We make moulded water spray heads, and our own machine shop builds the equipment for our plants.
The middle section is still put together by hand; we need a rotary indexing automatic assembly machine, with feeders and leak test.

1. Two machines a year, one for each plant.
2. One finished head every 10 s.
3. It handles these parts, in mm, each under 0.1 kg. Body: 20 across, 40 long, with a 17 x 5 collar at its mouth. Button: 20 across, 12 high, with a 14 x 5 boss. Plate: 20 x 5. Rod: 39 long, with a 13.5 piston, 9 stem and 6 spigot. Seal, ring and domed block: 9 across.
4. The rod's spigot is oiled, then takes seal, ring and block. The rod enters the body's mouth spigot first. The button is pressed over the collar at an angle set by its rib, and the plate over the boss. Each pressing takes up to 500 N.
5. All parts arrive loose, lying any way. Bodies come in heavy crates and must be tipped in no higher than 1.2 m.
6. A button that is not fully home must be found before the plate goes on. Every head is leak-tested at 0.3 MPa, and leakers leave separately.
7. Floor space is 5.0 x 4.0 m. It travels in sections, none longer than 2.0 m or heavier than 1,000 kg.
8. The site gives 400 V three-phase with neutral, 3.2 kW for this machine, and air at 0.5 MPa.
9. Power and air can each be locked off. A stop button at every control panel cuts drive power and line air, and nothing restarts until a person resets it. The site provides the perimeter fence.
10. The dial's drive can be exchanged without resetting the stations round it.
11. Aim for 150,000 euros a machine, with no money for dedicated tooling.

---

**Ten seconds for a dozen jobs**

Each head needs seven parts placed, one oiling, two pressings, a height check, a leak test and sorting. One robot would have under a second for each job. The jobs must run side by side, so a dial carries the heads from station to station.

Putting everything on one dial loses. Handlers need room, and eight nests on a 375 mm radius stand 287 mm apart. Adding oil, seal, ring and block makes twelve stops, which at that spacing need a 554 mm radius. Inertia grows roughly with the fourth power of diameter. So the rods are dressed on a straight bench beside an eight-stop dial, and the leak test gets a four-stop dial of its own.

The main dial's stops are: load body, load rod, load button, press button, check height, load plate, press plate, unload. The planned sequence adds up to 8.6 s.

**Turning and holding the dial**

The dial is 820 x 20 mm aluminium 6061, routed, with eight lightening holes. With its nests it has about 2.1 kg m² of inertia. It turns 45 degrees in 0.64 s. A modified-sine cam then peaks at 5.53 x 0.785 / 0.64² = 10.6 rad/s², or 22 N m. A size 110 cam indexer gives 110 N m and locks the dial mechanically in dwell; a servo table would have to hold position under power. The tester dial needs about 2.5 N m of its indexer's 20.

A press of 50 mm bore runs on a regulator at 0.32 MPa, which spares the mouldings, and gives at most 0.32 x 1963 = 628 N. At 375 mm radius that would put 236 N m on the indexer's flange. A stud roller under the dial's rim, centred at 398 mm, takes about 590 N of it instead. The press hangs 75 mm in front of an upright of 80 x 16 mm. The lever to the middle of that plate is 83 mm, so bending through the screw holes is 628 x 83 / 2850 = 18 MPa. Even tripled at a hole's edge, that stays under the 95 MPa or so that 6061-T6 bears in fatigue. Its pad lands with 2 mm of stroke left, so the work stops it, not the cylinder. The height gauge lands on the button in the same way, and its position sensor reads the height.

**One handler, used again and again**

Eleven slides have 125 mm of stroke and one has 250 mm. All share the same end blocks, guides, stops and 16 mm cylinders. Electric axes would allow free positions, but every hand here has only two ends, so the price of twelve servo slides would buy nothing. A cylinder gives 0.5 x 201 = 100 N. With about 1.5 kg moving at 0.4 m/s, each stop absorbs 0.5 x 1.5 x 0.4² + 100 x 0.006 = 0.7 J, within the absorber's 1 J. The walking beam has the same absorbers but some 4 kg, or about 0.9 J; that is too close to pass on an estimate, so it must be weighed and, if need be, throttled. Lifts run their whole 50 mm at both ends, because parts are picked at the height at which they are set down. The exception is the rod loader, whose fingers land on the body after 37.5 mm.

Only the button needs a free angle. A 100 W servo turns it in a cup until a photocell finds its rib.

**Dressing the rods**

Rods stand piston down in a grooved track. A walking beam carries them in 140 mm steps and its forks hold them under the hands. A plain belt would need a carrier for each rod. Oil, seal, ring and block go on in that order. The ring fingers shut to a sleeve, whose shoulder pushes each part over the spigot.

The dressed rod must enter the body upside down, so a rack turns it over. The pinion's pitch radius is 12 mm, so 86 N of pull gives 1.03 N m, and half a turn takes 37.7 mm of rack. Bodies arrive mouth down and get a turnover of the same kind.

**Loose parts into single file**

Buttons, plates and bodies use spinning discs, which the shop can make round catalogue gear motors. At 87 rpm a part at the cone's edge, 60 mm out, feels 9.1² x 0.06 = 5.0 m/s², or 0.5 g. That beats a friction of about 0.3; at 30 rpm it would not. Bringing the large disc to speed in 1 s takes about 4 N m of the motor's 10.8.

A selector blade turns back parts that lie too high, and an air jet those that a fibre sensor sees the wrong way round. The exit fence ends about 13 mm from the small walls and 10 mm from the large one, so a queue of 20 mm parts can't squeeze out.

Rods, seals, rings and blocks come from bought vibratory bowls, because they must leave in narrow grooves.

A hopper over the large disc would stand above the 1.2 m limit. Bodies are tipped into a bin with its lip at 1.05 m, and a cleated belt lifts them at 30 degrees. Seventeen full pockets hold about 4 kg, which pulls 20 N down the slope. The motor's 12 N m on a 43 mm drum radius gives 279 N.

**Making a leak show**

Air enters through the button's orifice, and the nest vents the body's neck, so air that passes the rod's seal is lost and measured. At 0.3 MPa over the full 20 mm, air lifts with 94 N; the 50 mm clamp has 982 N. The clamp runs to the end of its stroke, so geometry sets the squeeze of its two 3 mm seals at 0.6 mm each. Good heads slide down a chute; for a leaker a gate opens a window in it. That gate runs at only 0.12 MPa, because a hand can reach it.

**Two a year: no tooling**

Cabinets are welded from 40 x 40 x 4 mm S235 tube, with steel tables that take tapped holes for the stations. Feeders stand on bolted 40 mm aluminium profile with levelling feet, which set each disc to its belt. Panels are laser-cut and folded, so their shapes keep to straight bends. Disc walls are rolled from stainless sheet and welded at one seam. Slide plates and nests are milled from flat bar; drums and spindles are turned or sawn from round bar. Castings would save milling but need patterns.

**Power, air and moving hoses**

The dial cabinet holds the main switchgear behind a partition that needs a tool to remove. Bench and tester have their own controllers and valves, so fewer lines cross between sections. Leads rise through bushed holes in the tables. Each gripper's loom has a loop for its slide and a bow for its lift.

**Building and exchanging**

The dial cabinet is built first. The tester and the bench dock to it with screws, and the rod bowl's stand is strapped to the bench. Belts, feeders and elevator follow, and most handlers round the dial come last.

Two dowels locate the indexer. One enters a reamed 8.02 mm hole in the table, the other a slot of 8.04 x 10 mm that points at it. The slot accepts 1 mm either way in dowel spacing, so a spare unit fits. The same unit's output should return within about 0.02 mm. The nests can shift more: the dial has 0.02 mm of radial play on the spigot and up to 0.01 mm on its clocking dowel, which stands only 72 mm out. Together they make up to about 0.18 mm either way at a nest. A spare adds its own error between dowels, output and clocking hole, so those tolerances must be agreed with its maker.

**Check against the brief**

- Two a year: met; no piece needs dedicated tooling.
- 10 s a head: 8.6 s planned, to be tested. The test clamp is fully down for only 1.6 s, which is the tightest point.
- Parts and sequence: every step has its station. The rod is let go 12.5 mm high, and the button must push it home; this, feeding and orienting are to be tested with real mouldings.
- 500 N pressing: met on paper. The presses' 628 N leave about 565 N once friction takes its usual tenth, and the regulator is set 0.18 MPa below the line, so pressure drop doesn't reach them. A 40 mm press would give the same 628 N only at full line pressure, so any drop would come off it.
- Bodies tipped in below 1.2 m: met, 1.05 m.
- Button height check: provided before the plate station, to be tested.
- 0.3 MPa leak test and sorting: provided; sensitivity is to be tested, and so is the deflection of the tester dial, which no roller backs. If it takes up much of the seals' squeeze, a roller must be added there.
- Floor: met, about 4.4 x 3.3 m.
- Sections: length met. The bench is longest at about 1.73 m, with its overhanging cylinder and track. The heaviest is estimated at 700 kg, to be weighed.
- 3.2 kW: to be tested. Ratings of motors, bowls, vibrators and fan add up to 2.96 kW before motor losses and 24 V loads, though not all run at once. If they did, motors of about 70% efficiency would bring it to some 3.7 kW, a miss. The load over a cycle must be worked out, and the PLC must keep enough bowls and discs waiting to stay under the limit.
- Supply air of 0.5 MPa: met; the cylinder forces assume it, except at the presses and the sorting gate.
- Lock-off and reset: met by the lockable switch and air valve and a manually reset relay.
- Stop buttons: met. The three touch panels have one each, but those alone would leave the feeders' three speed-control panels without, so each of these has one too. All six are wired in series on both channels of the relay. Check valves hold lifts and rams up, and sit on both turnovers and the button and body escapements too, so some air stays trapped after a stop. Each of these cylinders has a hand vent, to be opened with its load propped before anyone works on it.
- Drive exchange: to be tested. The presses overhang the dial, so the unit must slide out under the lifted dial. With its nests emptied, the dial, about 24 kg, first rests on three props that screw into the table under its rim. The dial's underside is 260 mm over the table and the unit's spigot 20 mm high, and the unit slides on 10 mm strips, because its dowels stand out 8 mm; with 5 mm to spare the props are 295 mm long. The unit goes 200 mm back, 165 mm to the left, and then out between the button press and the height gauge, clear of the props. Props and strips come loose with the machine, so the model has only the threads for them. The motor must come off the unit, which is otherwise wider than any gap between the stations. The dial's clocking dowel is a close fit and may need easing.
- 150,000 euros: not costed; bought parts and shop hours must be priced before release. Shop-made discs, repeated handlers, pneumatic axes and a single servo serve it.

The presses and dials are open. The machine must not run outside the site's fence, nor before the fence's gate switch is wired on site in series with the stop buttons, on both channels of the relay.

design.py (build123d, millimetres) builds the pieces and their assembly, and ends with product, the parts list, where each made piece names the folder of its shop programs. Its other words: bodies: what moves as one, the first standing still; joins: how the copies of a body hold; joints: a tree, each at 0 in the pose drawn; stops: copies that meet at the end of a range; couples: gears, screws, belts and cables; cables: drawn only; order: each copy with the way it comes from, and how far; show: about six seconds of the product at work; digs: goes into the ground; yearly: how many are made in a year; spec: the ratings, loads, sizes and flows of such a product; drives: what moves each axis; tools: tool points with their payload. Part 1 of 7:

FILE: design.py
"""Rotary indexing assembly cell for the middle section of a spray head.

Sizes, then the pieces, then the order in which they go together. A screw is placed once, with the
pieces that it joins; its clearance hole, counterbore and thread pass from there into each piece.
"""

import functools
import itertools
import math
from collections import defaultdict
from contextlib import contextmanager

from build123d import *


# ---------------------------------------------------------------- materials and finishes

ALU, PROFILE_ALU, STEEL, SHEET_STEEL = "aluminium 6061-T6", "aluminium 6063-T6", "mild steel S235", "steel DC01"
SHAFT_STEEL, STAINLESS = "steel C45", "stainless steel 304"
BLUE, SKY, TEAL, CYAN, GREY = "#0a4a96 paint", "#0c7cba paint", "#3f8f8a paint", "#2fe6e6 paint", "#7d7d7d paint"
WHITE, CREAM, STONE, LIGHT_GREY = "#f6f6f6 paint", "#fbefe4 paint", "#c9c3bd paint", "#b4b4b4 paint"
PLUM, MINT, YELLOW = "#93456c paint", "#72d8d4 paint", "#f1ee62 paint"
BLACK, DARK, SILVER, GREEN, BROWN = (f"{colour} anodised aluminium" for colour in ("#17171a", "#46464c", "#c9ccd8", "#35743a", "#5a3c26"))
OLIVE, PINK, PURPLE, SEA, ICE, AZURE, LIME, SNOW = (f"{colour} anodised aluminium" for colour in (
    "#7c7a38", "#ff86c2", "#763672", "#3f8f8a", "#84fafa", "#1560b4", "#5aa814", "#f4f4f4"))
ORANGE, ASH, WINE, NAVY, SAND, LEMON = (f"{colour} anodised aluminium" for colour in ("#b4570f", "#8e8e8e", "#7a3558", "#0d5a8c", "#c9c3bd", "#f1ee62"))

# ---------------------------------------------------------------- sizes

# Screws: ISO 4762, ISO 7380, ISO 10642, ISO 4032; clearance holes to ISO 273
# Those in slides, drives and vibrating feeders are set with medium threadlocker, which no join names
PITCH = {3: 0.5, 4: 0.7, 5: 0.8, 6: 1, 8: 1.25, 10: 1.5, 12: 1.75, 16: 2}
HEAD, KEY = {3: 5.5, 4: 7, 5: 8.5, 6: 10, 8: 13, 10: 16, 12: 18}, {3: 2.5, 4: 3, 5: 4, 6: 5, 8: 6, 10: 8, 12: 10}
CLEAR = {3: 3.4, 4: 4.5, 5: 5.5, 6: 6.6, 8: 9, 10: 11, 12: 13.5}
COUNTERBORE = {3: 6.5, 4: 8, 5: 10, 6: 11, 8: 15, 10: 18, 12: 20}
BUTTON_HEAD, FLATS = {4: 7.6, 5: 9.5, 6: 10.5, 8: 14}, {3: 5.5, 4: 7, 5: 8, 6: 10, 8: 13, 10: 16, 12: 18, 16: 24, 18: 27}
LENGTHS = {"Screw": {3: (10, 25), 4: (12, 20), 5: (12, 20, 30), 6: (12, 16, 25, 35, 70), 8: (20, 25, 30, 60), 12: (25,)},  # the shop's stock
           "Button screw": {4: (8,), 8: (30,)}, "Countersunk screw": {5: (16, 25), 6: (16,), 8: (30,)}}
SINK, TRAVEL, PLAY = 2.24, 120, 0.04

# Heights: bodies and rods stand on WORK_Z in nests and tracks
TABLE_Z, TESTER_Z, BENCH_Z, SHELF_Z, BOWL_STAND_Z = 850, 845, 1080, 842, 842
WORK_Z, NEST_TOP, LEAD_IN = 1145, 1160, 1.5

# The work: body, button and plate are gripped on PART_D. The button's skirt is pressed over the body's collar, and the plate over the button's boss
PART_D, PART_H, PISTON_D, STEM_D = 20, 40, 13.5, 9
COLLAR_D, COLLAR_H, SKIRT_H, BOSS_D, PLATE_T, STARTED = 17, 5, 7, 14, 5, 1
HEAD_H = PART_H - COLLAR_H + SKIRT_H + PLATE_T
# Each part is picked at the height at which it is set down, so that a lift runs its whole stroke at both ends; kerbs stay under the fingers' tips
BUTTON_Z, PLATE_Z, GRIP_RISE, KERB, RECESS = WORK_Z + PART_H - STARTED, WORK_Z + HEAD_H - PLATE_T + STARTED, 2.5, 2, 1
# The rod's stem ends in a coned spigot, which spreads seal and ring; each part pushes the one before it on, and the domed block caps them
# Seal, ring and the flange under the block's dome are STEM_D across and RING_T thick
PISTON_H, STEM_H, SPIGOT_D, RING_BORE, RING_T, BLOCK_H, DOME_D = 15, 15, 6, 5.5, 2, 6, 7.2
RING_Z = WORK_Z + PISTON_H + STEM_H + 2 * RING_T

# Welded cabinets: centre, frame, and the plate on top
TUBE, TUBE_WALL, TUBE_R, PAD_T, FRAME_LOW, FRAME_TOP, BENCH_FRAME_TOP = 40, 4, 5, 12, 110, 830, 1065
DIAL_FRAME, DIAL_TABLE, BEAM_PITCH = 1280, 1300, 200
TESTER_AT, TESTER_FRAME, TESTER_TABLE = (100, -990), 550, 570
BENCH_AT, BENCH_FRAME, BENCH_TABLE, SHELF_DEPTH = (1325, 50), (1220, 580), (1245, 596), 604
BOWL_STAND_AT, BOWL_FRAME, BOWL_TABLE = (2600, 268), 620, 630
PANEL_T, PANEL_DEPTH, PANEL_SET_BACK, DOOR_T, DOOR_DEPTH, DOOR_GAP = 1.5, 25, 2, 2, 18, 2
FLOOR_T, FLOOR_LAP, BACKPLATE_T, STRAP_SCREWS = 2, 12, 5, 28
FAN_AT, FAN, CABLE_HOLE, FLOOR_HOLE = (-430, 170), 80, 24, 60
PANEL_GAP, DOCK_D, DOCK_L, DOCK_PITCH = 1.5, 30, 75, 300
STRAP_PITCH = BOWL_STAND_AT[0] - BENCH_AT[0] - (BOWL_FRAME + BENCH_FRAME[0]) / 2 + TUBE
# The switchgear's room is shut off at the back of the dial cabinet; its leads leave through a slot that no finger passes
PARTITION_Y, PARTITION_HALF, PARTITION_TOP, PARTITION_HEAD_T, LEAD_SLOT, UNDER_TABLE = 345, 633, 745, 4, (1160, 14), 56
HINGE_Y, HINGE_L, HINGE_T, HINGE_HOLE, HANDLE_CUT, HANDLE_IN = -7, 48, 6, 21, (36, 94), 55

# Stands of 40 x 40 profile, 8 mm slot, M8 core
PROFILE, SLOT, SLOT_LIP, SLOT_DEPTH, CORE_D, SLOT_PANEL_T = 40, 8.2, 4, 12.3, 6.8, 1.2
STAND_LOW, STAND_PLATE_T, FOOT_PLATE_T, FOOT_INSET = 110, 12, 10, 32
FEEDER_PLATE, FEEDER_FRAME, FEEDER_Z, FEEDER_SILL = (1060, 440), (1020, 400), 1125, 663
LARGE_FRAME, LARGE_PLATE_D, LARGE_Z, LARGE_SILL = 490, 712, 1035, 655
CONTROLLER_CUT, CONTROLLER_PITCH, FEEDER_STOP_Z = (53, 82), 88, 110

# Centrifugal feeders
DISC_X, SMALL_WALL, LARGE_WALL, WALL_T = 290, (470, 115), (660, 130), 3
DISC_T, DISC_RISE, DISC_GAP, EXIT_INSET, CONE_D, CONE_H, CONE_FLOOR = 8, 20, 2, 27, 120, 22, 8
SPINDLE_D, SPINDLE_HEAD, HOUSING_L, COUPLING_L, MOTOR_POST_L, MOTOR_POSTS = 17, 60, 53, 55, 118, 110
LUG_L, LUG_W, LUG_T, LUG_HOLE = 26, 26, 6, 15
# The exit fence ends so near the wall that no part passes between them, and its tip stays behind the wall's inner face
GUIDE_T, GUIDE_TAB, GUIDE_SCREWS, GUIDE_L, EXIT_FENCE_L = 6, 23, (6, 17), 150, 94
WIPER_RISE, WIPER_PLATE_T, WIPER_PLATE_L, WIPER_HUB, WIPER_HUB_L, FLAP_L, FEELER_POST_L = {"Small": 0, "Large": -5}, 6, 85, 20, 50, 160, 170
FEELER_Z, FEELER_GAP = 126, PLATE_T - 1.5  # its rod and its tip over the disc: one layer of the thinnest part swings it
DECK_D, DECK_T, GUIDE_H = 566, 2, 18
# Bodies leave lying and mouth first, buttons boss up, plates flat: a selector blade turns back what is higher, and an air jet what a fibre sees the wrong way round
SELECTOR_GAP = {"button": SKIRT_H + PLATE_T + 1, "plate": PLATE_T + 1, "body": PART_D + 2}
SELECTOR_ARC, SELECTOR_REACH, SELECTOR_T, JET_Y, FIBRE_Y, FIBRE_Z = (7, 55), 48, 3, 52, 80, 9.5

# Gear motors by watts: face, pitch circle, screw, gearhead, motor length, shaft, shaft length, N m, degrees a second
MOTORS = {25: (80, 94, 5, 43, 105, 10, 32, 2.3, 520), 40: (90, 104, 6, 60, 115, 12, 36, 8, 195),
          120: (90, 104, 6, 65, 155, 15, 38, 10.8, 520), 100: (40, 46, 4, 8, 90, 8, 25, 0.32, 18000)}
# At 87 rpm a disc throws parts outward with 0.5 g at its cone and 1.3 g where they land; they slide from 0.3 g
DISC_WATTS, SERVO_SPIGOT = 120, (30, 2.5)
# Ball bearings: bore, outside, width, outside of the inner ring
BEARINGS = {6000: (10, 26, 8, 15.1), 6001: (12, 28, 8, 17.1), 6003: (17, 35, 10, 22.8)}
SEAT_FIT, SHAFT_FIT = 0, 0.006  # seats J7, a push fit; journals k5
FLAT_DEPTH, FLAT_L, END_CHAMFER = 1, 10, 0.8

# Belts
BELT_T, SIDE_T, JOURNAL_D, CROWN = 2, 10, 12, 0.5
OUTFEED_W, OUTFEED_DRUM, OUTFEED_NOSE, OUTFEED_DROP, OUTFEED_PULLEY = 22, 36, 70, 100, 50
# A dead plate reaches over its drum in steps: distance from the drum's axis, and thickness
LIP_STEPS = ((9, 1.5), (14, 4.5), (22, DISC_RISE))
OUTFEED_L, OUTFEED_START, ESCAPEMENT_LEAD = {"button": 450, "plate": 390, "body": 490}, {"small": 245, "large": 255}, 88
# The belts from the small discs climb to the height of the body's top; the feeders' levelling feet take up the rest
OUTFEED_SLOPE, NOSE_RELIEF = {"small": 5.5, "large": 0}, 3
HOPPER_BELT_L, HOPPER_BELT_W, HOPPER_DRUM, HOPPER_BELT_AT, HOPPER_SIDE_Z = 600, 200, 50, (-190, 0, 1298), (-52, 12)
HOPPER_LEGS, HOPPER_MOTOR_AT, PULLEY_D, PULLEY_W = (-60, 200), (-222.2, -104.8), 38, 14  # the motor lies 110 from the drum, for a belt T5-340
HOPPER_TOP, HOPPER_MOUTH, HOPPER_T, HOPPER_RIM = ((-395, 20), 208, 197), ((-135, -45), 96, 16), 1.5, 20
HOPPER_GATE, DRIVE_PLATE, MOTOR_PLATE_T, BED_T, BRACKET_T = 55, ((-330, -170), (-155, 3)), 8, 10, 4
MOTOR_TAKE_UP, PULLEY_FLANGE, BELT_LEG_W = 5, (44, 1.5), (70, 110)

# Elevator: s runs down the slope from the head drum, n stands square to the belt
ELEVATOR_HEAD, ELEVATOR_SLOPE, ELEVATOR_L, ELEVATOR_DRUM, ELEVATOR_W = (1024, -1420, 1330), 30, 1450, 86, 200
ELEVATOR_SIDE, ELEVATOR_PROFILE_L, END_PLATE, END_PLATE_T = 105, 1200, (235, 96), 12
CLEATS, CLEAT_H, GUARD_H, GUARD_T, GUARD_S, GUARD_HOLES = 17, 28, (145, 82), 2, (20, 780, 1450), ((200, 700), (860, 1250))
GUARD_SLOTS, GUARD_SLOT = 8, (4, 24, 63)
ELEVATOR_LEGS, ELEVATOR_LEG_TOPS, ELEVATOR_LOW, ELEVATOR_SHELF = (1550, 2046), (1090, 800), 85, 545
BIN_X, BIN_HALF, BIN_Z, BIN_S = (1760, 2335), 330, 1050, (800, 1230)
END_PINS, END_SCREWS, JACK_LUG, JACK_GAP = (6, 48), (20, 34), (16, 32, 30), 12
JACK_OFFSET = 5  # both ways from the profile's core bore, so that the screw's tip stands on the root of a web
DRIVE_KEY, DRIVE_KEY_AT = (5, 40, 3), 135  # DIN 6885 A: width, length, depth in the shaft

# Dials
DIAL_D, DIAL_T, DIAL_Z, DIAL_BORE, DIAL_SCREWS, DIAL_HOLES, NEST_R, STOPS = 820, 20, 1130, 60, 45, (140, 290), 375, 8
TESTER_DIAL_AT, TESTER_DIAL_D, TESTER_DIAL_T, TESTER_DIAL_Z = (0, -930), 380, 15, 1100
TESTER_BORE, TESTER_SCREWS, TESTER_HOLES, TESTER_NEST_R, TESTER_STOPS = 40, 32, (85, 115), 155, 4
NEST, NEST_HOLES, DOWEL_D, DOWEL_L = 56, 36, 8, 16
# An indexer's near dowel stands in a reamed hole of its table, and its far dowel in a slot that points at that hole
PIN_HOLE, PIN_SLOT, PIN_DEPTH = DOWEL_D + 0.02, (DOWEL_D + 2, DOWEL_D + PLAY), DOWEL_L / 2 + 1.5
ROLLER_D, ROLLER_SEAT, ROLLER_R, ROLLER_STUD = 40, (20, 50), 410, (18, 36.5, 19)  # CF18 stud: diameter, length, thread; roller and seat stand 25 clear of the dial's holes
INDEX_TORQUE = {110: (110, 200), 70: (20, 25)}
PROP_R, PROP_ANGLES = 385, (80, 210, 345)  # under the dial's rim, clear of the indexer's way out
# Worm gear motors by the size of their gearbox: bore, motor diameter, motor length
WORM_MOTORS = {110: (30, 150, 250), 70: (20, 110, 215), 56: (17, 80, 150)}

# Round cylinders of 16 bore: ISO 6432, nose M16 x 1.5, rod M6
NOSE_D, NOSE_L, NOSE_PITCH, ROD_D, ROD_OUT, ROD_THREAD, ROD_BITE, ROD_NUT = 16, 16, 1.5, 6, 38, 16, 12, 3
PULL, PUSH = 86, 100  # newtons at 0.5 MPa
BARREL_D, CAP_D, CAP_L, CYLINDER_DEAD = 18, 21, 14, 56
FLOAT_D, FLOAT_L, FLOAT_BITE = 14, 22, 7
FLOAT_REACH = ROD_OUT - FLOAT_BITE + FLOAT_L
# Guided cylinders by bore: width, thickness, height, stroke, screw, screw pitch, newtons
GUIDED = {50: (140, 64, 76, 30, 8, 66, 980), 20: (64, 26, 130, 90, 5, 22, 155), 16: (64, 30, 66, 30, 5, 26, 100)}
LINE_BAR, PRESS_BAR, GATE_BAR = 5, 3.2, 1.2
GUIDED_PLATE, RAM_PAD = (-14, -4), (30, 14)
PRESS_RESERVE = 2  # of a press's stroke is left when its pad stands on the finished head
# Guides: width, height, hole pitch, screw; carriage length, width, height, hole pattern
PROFILE_RAIL = dict(w=15, h=12.5, pitch=60, screw=4, length=57, wide=34, high=24, pattern=(26, 26))
MINI_RAIL = dict(w=15, h=10, pitch=40, screw=3, length=42, wide=32, high=16, pattern=(20, 25))
RAIL_FOR_STROKE, LIFT_RAIL_L = {125: 230, 250: 340}, 120

RAIL_PLATE_H, RAIL_PLATE_T, RAIL_PLATE_EXTRA, END_BLOCK_T = 80, 12, 140, 12
CARRIAGE_W, CARRIAGE_T, CARRIAGE_Z = 76, 10, (-45, 90)
CARRIAGE_Y = -PROFILE_RAIL["high"] - CARRIAGE_T
PUSH_Y, PUSH_Z, BUFFER_Y, BUFFER_L = -16, 30, -29, 50
LINK_L, LINK_W, LINK_H, LINK_SCREWS = 60, 16, 20, (12, 24)
LIFT_STROKE, LIFT_RAIL_Z, LIFT_BLOCK_Z, LONG_LIFT = 50, 15, 32, 100
LIFT_PLATE_W, LIFT_PLATE_T, LIFT_PLATE_Z = 40, 12, (-60, CARRIAGE_Z[1] + END_BLOCK_T - FLOAT_REACH)
LIFT_Y = CARRIAGE_Y - MINI_RAIL["high"] - LIFT_PLATE_T / 2
GRIPPER_W, GRIPPER_T, GRIPPER_H, GRIPPER_Z, GRIPPER_SCREWS, JAW_TRAVEL, JAW_X = 38, 24, 48, -68, (24, 28), 4.5, 13
FINGER_L, FINGER_W, FINGER_T, NARROW_W, NARROW_REACH, JAW_L = 32, 14, 6, 8, 5, 13
TOOL_Y, CROSSED_TOOL_Y = (LIFT_Y - LIFT_PLATE_T / 2 - size / 2 for size in (GRIPPER_T, GRIPPER_W))
RAIL_Z, STROKE, LONG_STROKE = 1325, 125, 250
FINGER_TOP = RAIL_Z + GRIPPER_Z - 2 - LIFT_STROKE  # with the lift down
BUTTON_RAIL_Z, PLATE_RAIL_Z = (RAIL_Z + z + GRIP_RISE - FINGER_TOP + FINGER_L for z in (BUTTON_Z, PLATE_Z))
SLEEVE_REACH, SLEEVE_BORE, SLEEVE_SHUT, SWAB = 6, DOME_D + 0.3, 4, (14, 25, 10)
# Bodies come lying on a lower belt, and a curved drop stands them up
BODY_LINE_DROP, BODY_DROP, DROP_R, DROP_GAP = FEEDER_Z - LARGE_Z, LONG_LIFT, 35, 25
SHUTTLE_AT, SHUTTLE_SHELF_T = (-597, 20), 12
SHUTTLE_RAIL_Z = DIAL_Z - SHUTTLE_SHELF_T + CARRIAGE_Z[0]
SUPPORT_SCREWS, SUPPORT_OFFSET = (58, 44), 80
COLUMN_D, COLUMN_Y, CLAMP_W, CLAMP_L, CLAMP_H, SLIT = 55, 52, 80, 88, 70, 3
COLUMN_FOOT_D, COLUMN_FOOT_T, COLUMN_FLANGE, COLUMN_SCREWS, PEDESTAL_D = 104, 20, 12, 42, 30
UPRIGHT_W, UPRIGHT_T, BASE_T, RIB_T, TALL_RIB, SHORT_RIB, SPACER_H = 80, 16, 12, 12, (80, 300), (26, 150), 60

# Stations
PRESS_R, CHECK_R, PRESS_TOP, TEST_COLUMN_X, UNLOADER_Y = 450, 590, 1320, 300, -1104
ESCAPEMENT_PICK, ESCAPEMENT_STROKE, ESCAPEMENT_W, ESCAPEMENT_Y, FENCE = 48, 50, 36, (-56, 68), (PART_D / 2 + 0.2, 15)
PUSHER_TAIL, TAIL_T, PUSHER_AXIS, ESCAPEMENT_POSTS, PLUNGER_L = 70, 6, 21, (-35, 25), 9
BODY_TURNOVER_AT, BODY_PICK, BUTTON_PICK = (353.6, -403.6), (353.6, -578.6), (265.2, 441.9)
ESCAPEMENTS = {"button": (BUTTON_PICK[0] - ESCAPEMENT_PICK, BUTTON_PICK[1], BUTTON_Z, -90), "body": (BODY_PICK[0] + ESCAPEMENT_PICK, BODY_PICK[1], WORK_Z - BODY_LINE_DROP - BODY_DROP, 90),
               "plate": (-NEST_R - STROKE, -STROKE - ESCAPEMENT_PICK - ESCAPEMENT_STROKE, PLATE_Z + RECESS, 0)}
TURNOVER_R, TURNOVER_RISE, MODULE, TEETH, GEAR_FACE, RACK_L, RACK_H = 50, (BODY_LINE_DROP + BODY_DROP) / 2, 1, 24, 10, 100, 16
TURNOVER_Y, TURNOVER_TOP, BEARING_SPACER_L, RACK_Y, RACK_START, ARM_W, ARM_T, ARM_TIP = (15, 43), 20, 10, 56, 70, 28, 14, 16
ROD_ARM_R, ROD_ARM_Z, ROD_ARM_SLOT, ROD_PLUNGER = 140, (5, 18), STEM_D + 0.4, (0.8, 8.5)
PINION_SCREW_Y = TURNOVER_Y[1] + 4.3
TURNOVER_FLATS = [(ARM_W / 2 + y - 4, ARM_W / 2 + y + 4) for y in (0, PINION_SCREW_Y)]
RACK_TRAVEL = round(math.pi * MODULE * TEETH / 2, 1)
SERVO_PLATE_Z, SERVO_ARM, SERVO_LUG, CUP_D, CUP_H, CUP_FLOOR = BUTTON_Z - 17, 60, (30, 40), 36, 30, 15
SEAL_T, SEAL_BORE, SEAL_SQUEEZE, PLUG, PLUG_SCREWS, FITTING_L, FITTING_THREAD, TEST_BAR = 3, 6, 0.2, (46, 30), 33, 15, 3, 3
TRANSFER_AT, TRANSFER_STROKE, TRANSFER_PLATE, TRANSFER_POSTS = (-237, -575), 200, (130, 390), ((-287, -187), (-425, -585))
RODLESS_H, BRIDGE_W, BRIDGE_T, RISER_T = 40, 70, 12, 20
CHUTE_AT, CHUTE_SLOPE, CHUTE, CHUTE_WINDOW, SPOUT_AT, SPOUT_SLOPE, SPOUT = (-215, -930, 1075), 55, (385, 150, 70), (75, 155), (-318, -930, 868), 78, (210, 150, 85)
WINDOW_W, WINDOW_R, WINDOW_BEVEL = 80, 5, 20

# Linear bench
PITCH_X, FIRST_STATION, BEAM_FINGERS, BEAM_OUT, BEAM_THROW = 140, 1045, 6, 60, 25
BEAM_Y, BEAM_L, BEAM_W, BEAM_T, BEAM_PUSH_Y, SADDLE = -100, 730, 50, 12, -50, (160, 130, 10)
BEAM_RUNNERS, BEAM_RAILS, BEAM_BLOCKS, BEAM_STOP_Y, BEAM_STOP, BEAM_LINK_X = 60, 110, (-52, -8), 28, (36, 40), 45
FORK_W, FORK_SLOT, FORK_T, FORK_ROOT = 16.6, STEM_D + 0.6, 6, 36
TRACK_W, TRACK_H, GROOVE, TRACK_X, ROD_TRACK_X, SPOUT_X = 24, 30, PISTON_D + 0.5, (878, 1900), (1902, 2288), (2290, 2590)
FEED_H, FEED_GROOVE, FEED_DEPTH, FEED_END_Y, PICK_L, PICK_KERB, FLARE = 18, STEM_D + 0.4, 3, STROKE - STEM_D / 2, 11, 0.5, (12, 1.5)
FEED_Z, OIL_Z = RING_Z + FEED_DEPTH - FEED_H, WORK_Z + PISTON_H + STEM_H - 1
ROD_TURNOVER_X, VIBRATOR_H, VIBRATOR_Y, VIBRATOR_X, SHELF_BRACKET_T = NEST_R + LONG_STROKE + ROD_ARM_R, 120, 415, 2070, 6
# Bowls: diameter, height of its band, top, drive diameter, plate, offset and length of the spout
LARGE_BOWL, SMALL_BOWL, BOWL_PLATE_Z, BOWL_PLATE_T = (385, 170, 1320, 330, 340, 175, 160), (300, 120, 1270, 250, 260, -135, 200), 925, 10
BOWLS = (("Large", LARGE_BOWL, 0, 775), ("Small", SMALL_BOWL, 2, 815), ("Small", SMALL_BOWL, 4, 650))
MOUNT_D, MOUNT_H = 45, 25
DRUM_D, DRUM_H, DRUM_T, DRUM_RIM, LID_T, LID_SPLIT, LID_HINGES, LID_HANDLE, LID_OPEN = 610, 455, 2, 18, 3, -44, 300, (195, 100), 110
OIL_POST_AT, OIL_POST_L, OIL_HOLDER, OIL_HOLES = (1645, 285), 495, (-205, 115), (-160, -45, 70)

# Touch panels: box, tilt of its face, cut-out of the 7 inch panel, 22 mm buttons
HMI_W, HMI_H, HMI_DEPTH, HMI_T, HMI_LIP = 320, 245, (130, 85), 3, 20
SCREEN_X, SCREEN_CUT, BUTTON_X, BUTTON_PITCH, BUTTON_D = -35, (192, 138), 118, 58, 22
HMI_POST_D, HMI_FLANGE, HMI_SCREWS = 38, (74, 8), 29
HMI_POSTS = {"Dial": (-521, 529, -90, 550), "Tester": (246, -1186, 222, 445), "Bench": (935, 285, 0, 485)}
CAMERA_POSTS = {"Dial": (585, -385, 180, 610, 560), "Bench": (1150, 725, -95, 860, 740)}
CAMERA_AIM = (115, -54, -209)  # at the body's mouth in the turnover, and at the domed blocks in their track


# ---------------------------------------------------------------- features

UP, DOWN, RIGHT, LEFT, BACK, FRONT = (0, 0, 1), (0, 0, -1), (1, 0, 0), (-1, 0, 0), (0, 1, 0), (0, -1, 0)
CUT = Mode.SUBTRACT
STANDING = (Align.CENTER, Align.CENTER, Align.MIN)
PLAN, FRONT_VIEW, END_VIEW = Plane.XY, Plane.XZ, Plane.YZ
pieces, holes = {}, defaultdict(dict)


def about(size, middle=0):
    return middle - size / 2, middle + size / 2


def polar(radius, angle):
    return radius * math.cos(math.radians(angle)), radius * math.sin(math.radians(angle))


def ring_of(radius, count, start=0, z=0):
    return [(*polar(radius, start + 360 * k / count), z) for k in range(count)]


def corners(across, along, z=0):
    return [(x, y, z) for x in about(across) for y in about(along)]


def spaced(pitch, count, middle=0):
    return [middle + pitch * (k - (count - 1) / 2) for k in range(count)]


def block(x, y, z, mode=Mode.ADD):
    """A box between two values on each axis."""
    with Locations((sum(x) / 2, sum(y) / 2, sum(z) / 2)):
        Box(abs(x[1] - x[0]), abs(y[1] - y[0]), abs(z[1] - z[0]), mode=mode)


def boss(d, start, way, length, mode=Mode.ADD):
    """A round boss, or with CUT a bore."""
    with Locations(Plane(start, z_dir=way)):
        Cylinder(d / 2, length, align=STANDING, mode=mode)


def outline(points):
    """A sketch through (u, v) corners; a third number is the radius of that corner."""
    with BuildSketch(mode=Mode.PRIVATE) as sketch:
        Polygon(*[p[:2] for p in points], align=None)
        for u, v, radius in [p for p in points if len(p) == 3]:
            fillet(sketch.vertices().sort_by_distance((u, v, 0))[0], radius)
    return sketch.sketch


def raised(sketch, view, span, mode=Mode.ADD):
    """Extrudes a sketch, drawn in that view, between two values of the third axis."""
    way = Vector(*(abs(v) for v in view.z_dir))
    extrude(Pos(way * span[0]) * (view * sketch), amount=span[1] - span[0], dir=way, mode=mode)


def turned(profile, axis=Axis.Z, mode=Mode.ADD):
    """Revolves (radius, station) corners about an axis."""
    view = Plane(axis.position, z_dir=axis.direction)
    revolve(Plane(view.origin, view.x_dir, -view.y_dir) * outline(profile), axis, mode=mode)


def folded(points, t):
    """The section of a sheet whose left face runs through points, bent at a radius of one thickness."""
    path = [Vector(*p) for p in points]
    ways = [(b - a).normalized() for a, b in zip(path, path[1:])]
    left, right = [], []
    for p, a, b in zip(path, [ways[0], *ways], [*ways, ways[-1]]):
        q, turn = p + Vector(a.Y + b.Y, -a.X - b.X) * (t / (1 + a.dot(b))), a.cross(b).Z
        radii = [(), ()] if abs(turn) < 1e-6 else [(t,), (2 * t,)] if turn > 0 else [(2 * t,), (t,)]
        left.append((p.X, p.Y, *radii[0]))
        right.append((q.X, q.Y, *radii[1]))
    return outline(right + left[::-1])


def rounded(u, v, radius):
    return [(u[0], v[0], radius), (u[1], v[0], radius), (u[1], v[1], radius), (u[0], v[1], radius)]


def flat(sketch, t):
    with BuildPart() as plate:
        raised(sketch, PLAN, (0, t))
    return plate.part


def bar(d, length, bore=0):
    with BuildPart() as stock:
        with BuildSketch():
            Circle(d / 2)
            if bore:
                Circle(bore / 2, mode=CUT)
        extrude(amount=length)
    return stock.part


def tray(width, height, depth, t):
    """A panel that is folded back all round; its face is y = 0."""
    (left, right), (low, high) = about(width), about(height)
    raised(folded([(right, depth), (right, 0), (left, 0), (left, depth)], t), PLAN, about(height - 4 * t))
    raised(folded([(depth, low), (0, low), (0, high), (depth, high)], t), END_VIEW, about(width - 4 * t))


def facet(points, t, inside):
    """A flat sheet with these corners; its thickness lies away from the point inside."""
    face = Face(Wire.make_polygon([Vector(p) for p in points]))
    way = face.normal_at() * math.copysign(1, face.normal_at().dot(face.center() - Vector(inside)))
    with BuildPart() as sheet:
        extrude(face, amount=t, dir=way)
    return sheet.part


def listed(build, entry):
    """Enters a piece in the parts list, and gives it the holes of its screws."""
    name = build.__name__[5:].replace("_", " ").capitalize()

    @functools.wraps(build)
    def make():
        blank = build()
        if not holes[name]:
            return blank
        with BuildPart() as piece:
            add(blank)
            for stage in range(2):
                if bores := [Solid.make_cylinder(h["bores"][stage][0] / 2, h["bores"][stage][1] + 0.004, Plane(h["at"], z_dir=h["along"]).offset(-0.002))
                             for h in holes[name].values() if len(h["bores"]) > stage]:
                    add(bores, mode=CUT)
            if sinks := [Solid.make_cone(h["countersink"] / 2, 0, h["countersink"] / 2, Plane(h["at"], z_dir=h["along"]).offset(-0.002)) for h in holes[name].values() if "countersink" in h]:
                add(sinks, mode=CUT)
        return piece.part

    make.name, make.blank, pieces[name] = name, build, entry
    return make


def made(material, finish):
    return lambda build: listed(build, {"folder": build.__name__[5:], "material": material, "finish": finish})


def bought(what, finish, grams, **more):
    return lambda build: listed(build, {"bought": what, "finish": finish, "grams": grams, **more})


def standard(what):
    return lambda build: listed(build, {"bought": what})


def thread(d, start, end, male=False, pitch=None):
    return {"male": male, "d": d, "pitch": pitch or PITCH[d], "from": list(start), "to": list(end)}


# ---------------------------------------------------------------- screws and nuts

def make_cap_screw(d, length):
    with BuildPart() as screw:
        Cylinder(HEAD[d] / 2, d, align=STANDING)
        boss(d, (0, 0, 0), DOWN, length)
        with BuildSketch(Plane.XY.offset(d)):
            RegularPolygon(KEY[d] / 2, 6, major_radius=False)
        extrude(amount=-0.55 * d, mode=CUT)
    return screw.part


def make_button_screw(d, length):
    rim, high = BUTTON_HEAD[d] / 2, 0.55 * d
    with BuildPart() as screw:
        turned([(0, -length), (d / 2, -length), (d / 2, 0), (rim, 0), (rim, 0.3 * high), (0.45 * rim, high), (0, high)])
    return screw.part


def make_countersunk_screw(d, length):
    with BuildPart() as screw:
        turned([(0, -length), (d / 2, -length), (d / 2, (1 - SINK) * d / 2), (SINK * d / 2, 0), (0, 0)])
        with BuildSketch():
            RegularPolygon(KEY[d] / 2.5, 6, major_radius=False)
        extrude(amount=-0.45 * d, mode=CUT)
    return screw.part


def make_set_screw(d, length):
    with BuildPart() as screw:
        turned([(0, -length), (0.38 * d, -length), (d / 2, 0.12 * d - length), (d / 2, 0), (0, 0)])
    return screw.part


def make_nut(d, high):
    with BuildPart() as nut:
        with BuildSketch():
            RegularPolygon(FLATS[d] / 2, 6, major_radius=False)
            Circle(d / 2, mode=CUT)
        extrude(amount=high)
    return nut.part


# ---------------------------------------------------------------- cabinets

def square_tube(length):
    with BuildPart() as tube:
        with BuildSketch():
            RectangleRounded(TUBE, TUBE, TUBE_R)
            RectangleRounded(TUBE - 2 * TUBE_WALL, TUBE - 2 * TUBE_WALL, TUBE_R - TUBE_WALL, mode=CUT)
        extrude(amount=length)
    return tube.part


def opening(top):
    return top - FRAME_LOW - 2 * TUBE


@made(STEEL, GREY)
def make_cabinet_leg():
    return square_tube(FRAME_TOP - FRAME_LOW - PAD_T)


@made(STEEL, GREY)
def make_bench_leg():
    return square_tube(BENCH_FRAME_TOP - FRAME_LOW - PAD_T)


@made(STEEL, GREY)
def make_bench_post():
    return square_tube(opening(BENCH_FRAME_TOP))


@made(STEEL, GREY)
def make_dial_cabinet_rail():
    return square_tube(DIAL_FRAME - 2 * TUBE)


@made(STEEL, GREY)
def make_tester_rail():
    return square_tube(TESTER_FRAME - 2 * TUBE)


@made(STEEL, GREY)
def make_bowl_stand_rail():
    return square_tube(BOWL_FRAME - 2 * TUBE)


@made(STEEL, GREY)
def make_bench_rail():
    return square_tube(BENCH_FRAME[0] - 2 * TUBE)


@made(STEEL, GREY)
def make_bench_cross_rail():
    return square_tube(BENCH_FRAME[1] - 2 * TUBE)


@made(STEEL, GREY)
def make_foot_pad():
    return flat(outline(rounded(about(TUBE), about(TUBE), TUBE_R)), PAD_T)


@made(STEEL, GREY)
def make_leg_cap():
    return flat(outline(rounded(about(TUBE), about(TUBE), TUBE_R)), PAD_T)


@made(STEEL, GREY)
def make_docking_strap():
    """Ties the rod bowl's stand to the bench from below; its slots take up the scatter of their welds"""
    with BuildPart() as strap:
        with BuildSketch():
            RectangleRounded(50, STRAP_PITCH + 36, 6)
            with Locations(*[(x, -STRAP_PITCH / 2) for x in about(STRAP_SCREWS)]):
                SlotOverall(14, CLEAR[4], rotation=90, mode=CUT)
        extrude(amount=4)
    return strap.part


@made(STEEL, GREY)
def make_docking_boss():
    """Four of them tie a cabinet to the dial's top and bottom rails"""
    return bar(DOCK_D, DOCK_L)


def levelling_foot(d, stud, high, lug):
    with BuildPart() as foot:
        turned([(0, 0), (d / 2, 0), (d / 2, 8), (15, 24), (15, 34), (stud / 2, 34), (stud / 2, high), (0, high)])
        if lug:
            raised(outline([(-22, 0), (-14, -d / 2 - 32, 10), (14, -d / 2 - 32, 10), (22, 0)]), PLAN, (0, 6))
            boss(11, (0, -d / 2 - 16, 0), UP, 6, CUT)
    return foot.part


@bought("levelling foot 80, M16 x 100", "#129c94 paint", 380, threads=[thread(16, (0, 0, 134), (0, 0, 34), True)])
def make_levelling_foot():
    return levelling_foot(80, 16, 134, False)


@bought("levelling foot 80 with anchor lug, M12 x 75", "#1560b4 paint", 420, threads=[thread(12, (0, 0, 109), (0, 0, 34), True)])
def make_anchor_foot():
    return levelling_foot(80, 12, 109, True)


@bought("concrete screw anchor 10 x 60, flanged hexagon head", "zinc steel", 17)
def make_floor_anchor():
    """What lies in the concrete is left out"""
    with BuildPart() as anchor:
        turned([(0, -LUG_T), (5, -LUG_T), (5, 0), (10, 0), (10, 2), (0, 2)])
        with BuildSketch(Plane.XY.offset(2)):
            RegularPolygon(FLATS[8] / 2, 6, major_radius=False)
        extrude(amount=7)
    return anchor.part


def cabinet_panel(frame, top, openings=()):
    high = opening(top) - 2
    with BuildPart() as panel:
        tray(frame - 2 * TUBE - 2 * PANEL_GAP, high, PANEL_DEPTH, PANEL_T)
        for x, z, wide, tall in openings:
            raised(outline(rounded(about(wide, x), about(tall, z), 6)), FRONT_VIEW, (0, PANEL_T), CUT)
    return panel.part


@made(SHEET_STEEL, BLUE)
def make_dial_cabinet_panel():
    """Its slots let the fan's air out; the one at the back carries the main switch and the air unit"""
    with BuildPart() as panel:
        add(cabinet_panel(DIAL_FRAME, FRAME_TOP))
        with BuildSketch(FRONT_VIEW):
            with Locations(*[(-400, z) for z in spaced(14, 6, 220)]):
                SlotOverall(120, 6)
        extrude(amount=-PANEL_T, mode=CUT)
    return panel.part


@bought("self-adhesive rubber washer 14 x 4.5 x 1.5", "black rubber", 0.3, material="rubber EPDM")
def make_panel_pad():
    """Takes up the scatter between a panel and its welded frame."""
    return bar(14, PANEL_GAP, CLEAR[4])


@made(STEEL, GREY)
def make_partition_head():
    inside, under = DIAL_FRAME / 2 - TUBE, FRAME_TOP - TUBE
    half = [(PARTITION_HALF, PARTITION_TOP - 25), (PARTITION_HALF, under - 6), (inside, under - 6), (inside, FRAME_TOP - 2)]
    with BuildPart() as head:
        raised(outline(half + [(-u, v) for u, v in half[::-1]]), FRONT_VIEW, (0, PARTITION_HEAD_T))
        for x in about(BEAM_PITCH):
            block(about(TUBE + 2, x), (0, PARTITION_HEAD_T), (under, FRAME_TOP), CUT)
        block(about(LEAD_SLOT[0]), (0, PARTITION_HEAD_T), about(LEAD_SLOT[1], FRAME_TOP - UNDER_TABLE), CUT)
    return head.part


@bought("edge protection strip for 4 mm plate, 2.35 m", "black rubber", 40, material="rubber EPDM")
def make_slot_edging():
    with BuildPart() as edging:
        block(about(LEAD_SLOT[0]), (-1, PARTITION_HEAD_T + 1), about(LEAD_SLOT[1]))
        block(about(LEAD_SLOT[0] - 4), (-1, PARTITION_HEAD_T + 1), about(LEAD_SLOT[1] - 4), CUT)
    return edging.part


@made(SHEET_STEEL, LIGHT_GREY)
def make_partition():
    """One of two halves, which come off only with a key; it stands on z = 0."""
    high = PARTITION_TOP - FRAME_LOW - TUBE - FLOOR_T
    with BuildPart() as sheet:
        raised(folded([(0, 8), (0, 0), (-24, 0)], PANEL_T), END_VIEW, about(PARTITION_HALF - 90))
        block(about(PARTITION_HALF - 1), (-PANEL_T, 0), (6, high))
    return sheet.part


def outside_cover(frame):
    """It laps over the frame and comes off from outside"""
    with BuildPart() as cover:
        raised(outline(rounded(about(frame - 2 * TUBE + 2 * FLOOR_LAP), (FRAME_LOW + 8, FRAME_TOP - 8), 4)), FRONT_VIEW, (-PANEL_T, 0))
    return cover.part


@made(SHEET_STEEL, BLUE)
def make_tester_panel():
    return cabinet_panel(TESTER_FRAME, FRAME_TOP)


@made(SHEET_STEEL, BLUE)
def make_bowl_stand_panel():
    return cabinet_panel(BOWL_FRAME, FRAME_TOP)


@made(SHEET_STEEL, BLUE)
def make_bench_back_panel():
    return cabinet_panel(BENCH_FRAME[0], BENCH_FRAME_TOP)


@made(SHEET_STEEL, BLUE)
def make_bench_end_panel():
    return cabinet_panel(BENCH_FRAME[1], BENCH_FRAME_TOP)


@made(SHEET_STEEL, BLUE)
def make_shelf_back_panel():
    return outside_cover(BENCH_FRAME[0])


@made(SHEET_STEEL, BLUE)
def make_shelf_end_panel():
    return cabinet_panel(BENCH_FRAME[1], FRAME_TOP)


@made(SHEET_STEEL, BLUE)
def make_service_panel():
    """The dial cabinet's left side, with the fan's opening and an open service window."""
    return cabinet_panel(DIAL_FRAME, FRAME_TOP, [(*FAN_AT, FAN - 18, FAN - 18), (-170, 40, 300, 300)])


@made(SHEET_STEEL, BLUE)
def make_tester_cover():
    return outside_cover(TESTER_FRAME)


@made(SHEET_STEEL, BLUE)
def make_bowl_stand_cover():
    return outside_cover(BOWL_FRAME)


@made(SHEET_STEEL, "#0a72e0 paint")
def make_cabinet_floor():
    inside = DIAL_FRAME - 2 * TUBE
    return flat(outline(rounded(about(inside + 2 * FLOOR_LAP), about(inside - 2 * BACKPLATE_T - 4), 3)), FLOOR_T)


def door(width, height):
    """It is hinged on its -x edge."""
    with BuildPart() as leaf:
        tray(width - 2 * DOOR_GAP, height - 2 * DOOR_GAP, DOOR_DEPTH, DOOR_T)
        block(about(HANDLE_CUT[0], width / 2 - HANDLE_IN), (0, DOOR_T), about(HANDLE_CUT[1]), CUT)
    return leaf.part


DOORS = {"Bench door": ((BENCH_FRAME[0] - 3 * TUBE) / 2, opening(BENCH_FRAME_TOP)),
         "Feeder door": ((FEEDER_FRAME[0] - 3 * PROFILE) / 2, FEEDER_Z - STAND_PLATE_T - PROFILE - FEEDER_SILL),
         "Large feeder door": (LARGE_FRAME - 2 * PROFILE, LARGE_Z - STAND_PLATE_T - PROFILE - LARGE_SILL)}


@made(SHEET_STEEL, BLUE)
def make_bench_door():
    return door(*DOORS["Bench door"])


@made(SHEET_STEEL, BLUE)
def make_feeder_door():
    return door(*DOORS["Feeder door"])


@made(SHEET_STEEL, BLUE)
def make_large_feeder_door():
    return door(*DOORS["Large feeder door"])


def fixed_leaf():
    """On the face y = 0, toward -x; it carries the pin."""
    with BuildPart() as leaf:
        block((-30, -7), (-HINGE_T, 0), about(HINGE_L))
        for z in (-HINGE_L / 2, HINGE_L / 4):
            block((-7, 0), (-HINGE_T, -1), (z, z + HINGE_L / 4))
            boss(12, (0, HINGE_Y, z), UP, HINGE_L / 4)
        boss(5, (0, HINGE_Y, -HINGE_L / 4), UP, HINGE_L / 2)
    return leaf.part


def moving_leaf(opens):
    """A lug on its knuckle stops it at that angle."""
    knuckle = about(HINGE_L / 2 - 0.2)
    with BuildPart() as leaf:
        block((7, 30), (-HINGE_T, 0), about(HINGE_L))
        block((0, 7), (-HINGE_T, -1), knuckle)
        boss(12, (0, HINGE_Y, knuckle[0]), UP, 2 * knuckle[1])
        with Locations(Pos(0, HINGE_Y) * Rot(0, 0, opens - 90)):
            block((HINGE_Y + HINGE_T, 3), (-11, 0), knuckle)
        boss(5 + 2 * PLAY, (0, HINGE_Y, knuckle[0]), UP, 2 * knuckle[1], CUT)
    return leaf.part


@bought("zinc butt hinge 60 x 48 with stop, for the door", "#5e3008 paint", 45)
def make_door_hinge():
    return fixed_leaf()


@bought("zinc butt hinge 60 x 48 with stop, for the door", "#5e3008 paint", 40)
def make_door_hinge_leaf():
    return moving_leaf(90)


@bought("zinc butt hinge 60 x 48 with stop, for the bench", "#7d7d7d paint", 45)
def make_bench_hinge():
    return fixed_leaf()


@bought("zinc butt hinge 60 x 48 with stop, for the bench", "#0a4a96 paint", 40)
def make_bench_hinge_leaf():
    return moving_leaf(90)


@bought("zinc butt hinge 60 x 48 with stop, for the lid", "#2c4444 paint", 45)
def make_lid_hinge():
    return fixed_leaf()


@bought("zinc butt hinge 60 x 48 with stop, for the lid", "#2c4444 paint", 40)
def make_lid_hinge_leaf():
    return moving_leaf(LID_OPEN)


def flush_pull():
    wide, high = HANDLE_CUT
    with BuildPart() as pull:
        block(about(wide + 12), (-2.5, 0), about(high + 12))
        block(about(wide - 0.2), (0, 16), about(high - 0.2))
        for side in (-1, 1):
            raised(outline([(DOOR_T, side * (high / 2 - 1)), (DOOR_T, side * (high / 2 + 0.5)), (DOOR_T + 6, side * (high / 2 - 1))]), END_VIEW, about(12))
        block(about(wide - 4), (-2.5, 14), about(high - 4), CUT)
    return pull.part


@bought("snap-in flush pull 48 x 106, black", "#101c2c plastic", 25, material="ABS")
def make_black_pull():
    return flush_pull()


@bought("snap-in flush pull 48 x 106, white", "#f6f6f6 plastic", 25, material="ABS")
def make_white_pull():
    return flush_pull()


@bought("magnetic door catch, 40 N", "black plastic", 20)
def make_door_catch():
    """Lies behind a post whose near edge is x = 0."""
    with BuildPart() as catch:
        block((-22, 32), (PROFILE, PROFILE + 5), about(30))
        block((-22, -8), (DOOR_T, PROFILE), about(30))
    return catch.part


# ---------------------------------------------------------------- profile stands

def profile_outline():
    half, floor = PROFILE / 2, PROFILE / 2 - SLOT_DEPTH
    slot = [(floor, 4.5), (half - 7.5, 10), (half - SLOT_LIP, 10), (half - SLOT_LIP, SLOT / 2), (half, SLOT / 2), (half, half - 2)]
    side = [(u, -v) for u, v in slot[::-1]] + slot
    return side + [(-v, u) for u, v in side] + [(-u, -v) for u, v in side] + [(v, -u) for u, v in side]


PROFILE_VOIDS = [[(x + u, y + v) for u, v in ((-2.5, -2.5), (2.5, -2.5), (2.5, 2.5), (-2.5, 2.5))] for x, y, _ in corners(30, 30)]


def slotted_profile(length):
    with BuildPart() as profile:
        with BuildSketch():
            Polygon(*profile_outline(), align=None)
            Circle(CORE_D / 2, mode=CUT)
            for void in PROFILE_VOIDS:
                Polygon(*void, align=None, mode=CUT)
        extrude(amount=length)
    return profile.part


ELEVATOR_FRAME = (ELEVATOR_LEGS[1] - ELEVATOR_LEGS[0] + PROFILE, 2 * ELEVATOR_SIDE + 4 * PROFILE)


@made(PROFILE_ALU, BLACK)
def make_feeder_leg():
    return slotted_profile(FEEDER_Z - STAND_PLATE_T - STAND_LOW)


@made(PROFILE_ALU, BLACK)
def make_feeder_rail():
    return slotted_profile(FEEDER_FRAME[0] - 2 * PROFILE)


@made(PROFILE_ALU, BLACK)
def make_feeder_cross_rail():
    return slotted_profile(FEEDER_FRAME[1] - 2 * PROFILE)

@made(PROFILE_ALU, BLACK)
def make_large_feeder_leg():
    return slotted_profile(LARGE_Z - STAND_PLATE_T - STAND_LOW)


@made(PROFILE_ALU, BLACK)
def make_large_feeder_rail():
    return slotted_profile(LARGE_FRAME - 2 * PROFILE)


@made(PROFILE_ALU, BLACK)
def make_elevator_high_leg():
    return slotted_profile(ELEVATOR_LEG_TOPS[0] - ELEVATOR_LOW)


@made(PROFILE_ALU, BLACK)
def make_elevator_low_leg():
    return slotted_profile(ELEVATOR_LEG_TOPS[1] - ELEVATOR_LOW)


@made(PROFILE_ALU, BLACK)
def make_elevator_rail():
    return slotted_profile(ELEVATOR_FRAME[0] - 2 * PROFILE)


@made(PROFILE_ALU, BLACK)
def make_elevator_cross_rail():
    return slotted_profile(ELEVATOR_FRAME[1] - 2 * PROFILE)


@made(PROFILE_ALU, BLACK)
def make_elevator_side():
    return slotted_profile(ELEVATOR_PROFILE_L)


@made(PROFILE_ALU, SILVER)
def make_cabinet_sill():
    return slotted_profile(DIAL_FRAME - 2 * TUBE - 10)


@bought("hammer nut M6 for 8 mm slot", "zinc steel", 4)
def make_slot_nut():
    """The profile's face is z = 0, and its slot runs along x."""
    with BuildPart() as nut:
        block(about(7.8), about(16), (-SLOT_LIP - 3.4, -SLOT_LIP))
        boss(7.6, (0, 0, -1), DOWN, 8)
    return nut.part


@made(STEEL, "#14602c paint")
def make_foot_plate():
    """Lies under a corner of a stand; the origin is the leg's core."""
    edge = -PROFILE / 2
    return flat(outline([(edge, edge, 3), (85, edge, 3), (85, 15, 6), (15, 85, 6), (edge, 85, 3)]), FOOT_PLATE_T)


def slot_panel(width, height, controllers=0):
    """Folded to fill the slots that it stands in"""
    with BuildPart() as panel:
        tray(width + 2 * SLOT_DEPTH - 0.4, height + 2 * SLOT_DEPTH - 0.2, SLOT - 0.2, SLOT_PANEL_T)
        for x in spaced(CONTROLLER_PITCH, controllers):
            block(about(CONTROLLER_CUT[0], x), (0, SLOT_PANEL_T), about(CONTROLLER_CUT[1]), CUT)
    return panel.part


ELEVATOR_PANEL_H = ELEVATOR_SHELF - ELEVATOR_LOW - 2 * PROFILE


@made(SHEET_STEEL, BLUE)
def make_feeder_panel():
    return slot_panel(FEEDER_FRAME[1] - 2 * PROFILE, DOORS["Feeder door"][1])


@made(SHEET_STEEL, BLUE)
def make_feeder_control_panel():
    return slot_panel(FEEDER_FRAME[1] - 2 * PROFILE, DOORS["Feeder door"][1], 3)


@made(SHEET_STEEL, BLUE)
def make_large_feeder_panel():
    return slot_panel(*DOORS["Large feeder door"])


@made(SHEET_STEEL, BLUE)
def make_large_feeder_control_panel():
    return slot_panel(*DOORS["Large feeder door"], 2)


@made(SHEET_STEEL, BLUE)
def make_elevator_back_panel():
    return slot_panel(ELEVATOR_FRAME[0] - 2 * PROFILE, ELEVATOR_PANEL_H)


@made(SHEET_STEEL, BLUE)
def make_elevator_end_panel():
    return slot_panel(ELEVATOR_FRAME[1] - 2 * PROFILE, ELEVATOR_PANEL_H)


# ---------------------------------------------------------------- table plates

def foot_holes(size):
    """In a cam indexer's foot, from the axis of its output: the far dowel, the near dowel, and the four screws."""
    k = size / 70
    front, back = about(150 * k + 24)
    return [Vector(-size - 20 * k, front), Vector(30 * k, back), *(Vector(x, y) for x in (-size - 45 * k, 55 * k) for y in (front, back))]


DIAL_SEAT, TESTER_SEAT = foot_holes(110), [p + Vector(TESTER_DIAL_AT) - Vector(TESTER_AT) for p in foot_holes(70)]


def table_plate(x, y, t, slots=(), seat=None):
    with BuildPart() as plate:
        raised(outline(rounded(x, y, 5)), PLAN, (-t, 0))
        for middle, length in slots:
            with BuildSketch():
                with Locations(middle):
                    SlotOverall(length, 30)
            extrude(amount=-t, mode=CUT)
        if seat:
            far, near = seat[:2]
            with BuildSketch(Plane(far, x_dir=near - far, z_dir=UP)):
                SlotOverall(*PIN_SLOT)
            extrude(amount=-PIN_DEPTH, mode=CUT)
    return plate.part


@made(STEEL, STONE)
def make_dial_table():
    return table_plate(about(DIAL_TABLE), about(DIAL_TABLE), TABLE_Z - FRAME_TOP, seat=DIAL_SEAT)


@made(STEEL, CYAN)
def make_tester_table():
    return table_plate(about(TESTER_TABLE), about(TESTER_TABLE), TESTER_Z - FRAME_TOP, seat=TESTER_SEAT)


@made(STEEL, CREAM)
def make_bench_table():
    return table_plate(about(BENCH_TABLE[0]), about(BENCH_TABLE[1]), BENCH_Z - BENCH_FRAME_TOP, [((135, -215), 220)])


@made(STEEL, WHITE)
def make_bowl_shelf():
    front = 1 - BENCH_FRAME[1] / 2
    return table_plate(about(BENCH_TABLE[0]), (front, front + SHELF_DEPTH), SHELF_Z - FRAME_TOP)


@made(STEEL, LIGHT_GREY)
def make_bowl_table():
    return table_plate(about(BOWL_TABLE), about(BOWL_TABLE), BOWL_STAND_Z - FRAME_TOP)


# ---------------------------------------------------------------- controls

BACKPLATES = {"Dial": (1100, FRAME_TOP), "Bench": (800, BENCH_FRAME_TOP), "Tester": (440, FRAME_TOP)}


def backplate(name):
    """Laps over the inner faces of the top and bottom rails."""
    width, top = BACKPLATES[name]
    with BuildPart() as plate:
        raised(outline(rounded(about(width), (FRAME_LOW + 4, top - 4), 5)), FRONT_VIEW, (-BACKPLATE_T, 0))
        for x in about(BEAM_PITCH) if name == "Dial" else ():
            block(about(TUBE + 4, x), (-BACKPLATE_T, 0), (top - TUBE - 2, top), CUT)
    return plate.part


@made("aluminium 5052-H32", SILVER)
def make_dial_backplate():
    return backplate("Dial")


@made("aluminium 5052-H32", SILVER)
def make_bench_backplate():
    return backplate("Bench")


@made("aluminium 5052-H32", SILVER)
def make_tester_backplate():
    return backplate("Tester")


DEVICES = {"Main breaker": (72, 75, 85), "Contactor": (45, 85, 78), "Safety relay": (23, 112, 100), "Power supply": (63, 113, 125), "Controller": (285, 75, 90),
           "Inverter": (72, 136, 142), "Servo drive": (40, 135, 168), "Valve island": (320, 70, 95), "Air unit": (150, 70, 170), "Terminal strip": (180, 75, 70),
           "Bowl controller": (70, 110, 130), "Belt controller": (60, 110, 100), "Leak tester": (120, 110, 130), "Main switch": (100, 85, 130),
           "Feeder box": (110, 75, 100)}
# What carries mains outside the switchgear's room is shut in a housing with a screwed lid, and its leads are gripped in glands
ENCLOSED, GLAND = ("Terminal strip", "Power supply", "Bowl controller", "Belt controller", "Main switch", "Feeder box"), (18, 12)


def lug_pitch(name):
    """A driver passes the glands."""
    return DEVICES[name][2] + 16 + 2 * GLAND[1] * (name in ENCLOSED)


def device(name):
    """A panel-mounted unit on y = 0, with a lug above and below and a row of terminals or glands at each."""
    wide, deep, high = DEVICES[name]
    with BuildPart() as unit:
        block(about(wide), (-deep, 0), about(high))
        block(about(20), (-3, 0), about(lug_pitch(name) + 16))
        for side in (-1, 1):
            if name in ENCLOSED:
                for x in spaced(24, 1 + 2 * ((wide - 24) // 48)):
                    boss(GLAND[0], (x, -0.85 * deep, side * high / 2), (0, 0, side), GLAND[1])
            else:
                block(about(wide), (-deep, -0.7 * deep), (side * 0.35 * high, side * high / 2), CUT)
    return unit.part


@bought("enclosed main switch 400 V 25 A, IP65, with glands and a handle for a padlock", "yellow plastic", 450)
def make_main_switch():
    deep = DEVICES["Main switch"][1]
    with BuildPart() as switch:
        add(device("Main switch"))
        boss(60, (0, -deep, 0), FRONT, 10)
        block(about(12), (-deep - 30, -deep), about(56))
    return switch.part


@bought("junction box IP54 with glands: 230 V terminals, four run relays 24 V, sensor inputs and a blow-off valve", "grey plastic", 600)
def make_feeder_box():
    return device("Feeder box")


@bought("circuit breaker 3-pole and neutral, 400 V 16 A", "white plastic", 440)
def make_main_breaker():
    return device("Main breaker")


@bought("contactor 3-pole 400 V 12 A, coil 24 V", "dark grey plastic", 350)
def make_contactor():
    return device("Contactor")


@bought("two-channel safety relay 24 V with monitored manual reset", "yellow plastic", 190)
def make_safety_relay():
    return device("Safety relay")


@bought("enclosed power supply 230 V to 24 V 10 A, IP54", "grey plastic", 1000)
def make_power_supply():
    return device("Power supply")


@bought("PLC 24 V, 96 inputs, 2 analogue inputs, 64 transistor outputs", "light grey plastic", 1200)
def make_controller():
    return device("Controller")


@bought("inverter 400 V 0.75 kW with brake output", "dark grey plastic", 1100)
def make_inverter():
    return device("Inverter")


@bought("servo drive 230 V 100 W", "black plastic", 800)
def make_servo_drive():
    return device("Servo drive")


@bought("valve island, 16 x 5/2 solenoid valves 24 V, with a pressure regulator under the last", "light grey plastic", 2200)
def make_valve_island():
    return device("Valve island")


@bought("filter regulator with lockable shut-off, soft start and dump valve 24 V, 0.5 MPa", "grey plastic", 900)
def make_air_unit():
    return device("Air unit")


@bought("terminal strip 400 V 20 A with earth terminals and a fuse to each branch, in an IP54 box with glands", "grey plastic", 650)
def make_terminal_strip():
    return device("Terminal strip")


@bought("two-channel vibratory feeder controller 230 V 3 A, fused, with run input, in an IP54 housing with glands", "light grey plastic", 700)
def make_bowl_controller():
    return device("Bowl controller")


@bought("motor speed controller 230 V 60 W, fused, with run input, in an IP54 housing with glands", "black plastic", 350)
def make_belt_controller():
    return device("Belt controller")


@bought("pressure decay leak tester 24 V, with regulator and valves", "grey plastic", 1500)
def make_leak_tester():
    return device("Leak tester")


@bought("panel speed controller 230 V 120 W, with switch, knob and screwed terminal cover", "#2a4a44 plastic", 300)
def make_speed_controller():
    wide, high = CONTROLLER_CUT
    with BuildPart() as unit:
        block(about(wide + 8), (-5, 0), about(high + 22))
        block(about(wide - 1), (0, 110), about(high - 1))
        boss(24, (0, -5, 14), FRONT, 14)
        block(about(22), (-9, -5), (-32, -18))
    return unit.part


def push_in_bush(d):
    with BuildPart() as ring:
        turned([(d / 2 - 2.5, 2), (d / 2 + 2, 2), (d / 2 + 2, 0), (d / 2, 0), (d / 2, -10), (d / 2 - 2.5, -10)])
    return ring.part


@bought("cable bush 24, push-in", "black rubber", 2, material="rubber EPDM")
def make_cable_bush():
    return push_in_bush(CABLE_HOLE)


@bought("cable grommet 60, push-in", "black rubber", 8, material="rubber EPDM")
def make_floor_grommet():
    return push_in_bush(FLOOR_HOLE)


@bought("ribbed saddle clamp for a cable of 12", "black plastic", 12)
def make_cord_grip():
    """On the face y = 0; the cable runs along z."""
    with BuildPart() as saddle:
        block(about(20), (-16, 0), about(16))
        block(about(42), (-3, 0), about(16))
        block(about(12), (-6, 0), about(16), CUT)
        boss(12, (0, -6, -8), UP, 16, CUT)
    return saddle.part


@bought("earth ring terminal M4 with a toothed face, for 2.5 mm2", "tin", 2)
def make_ring_terminal():
    with BuildPart() as terminal:
        boss(9, (0, 0, 0), UP, 1)
        block((0, 16), about(4), (0, 1))
        block((8, 16), about(4), (0, 4))
    return terminal.part
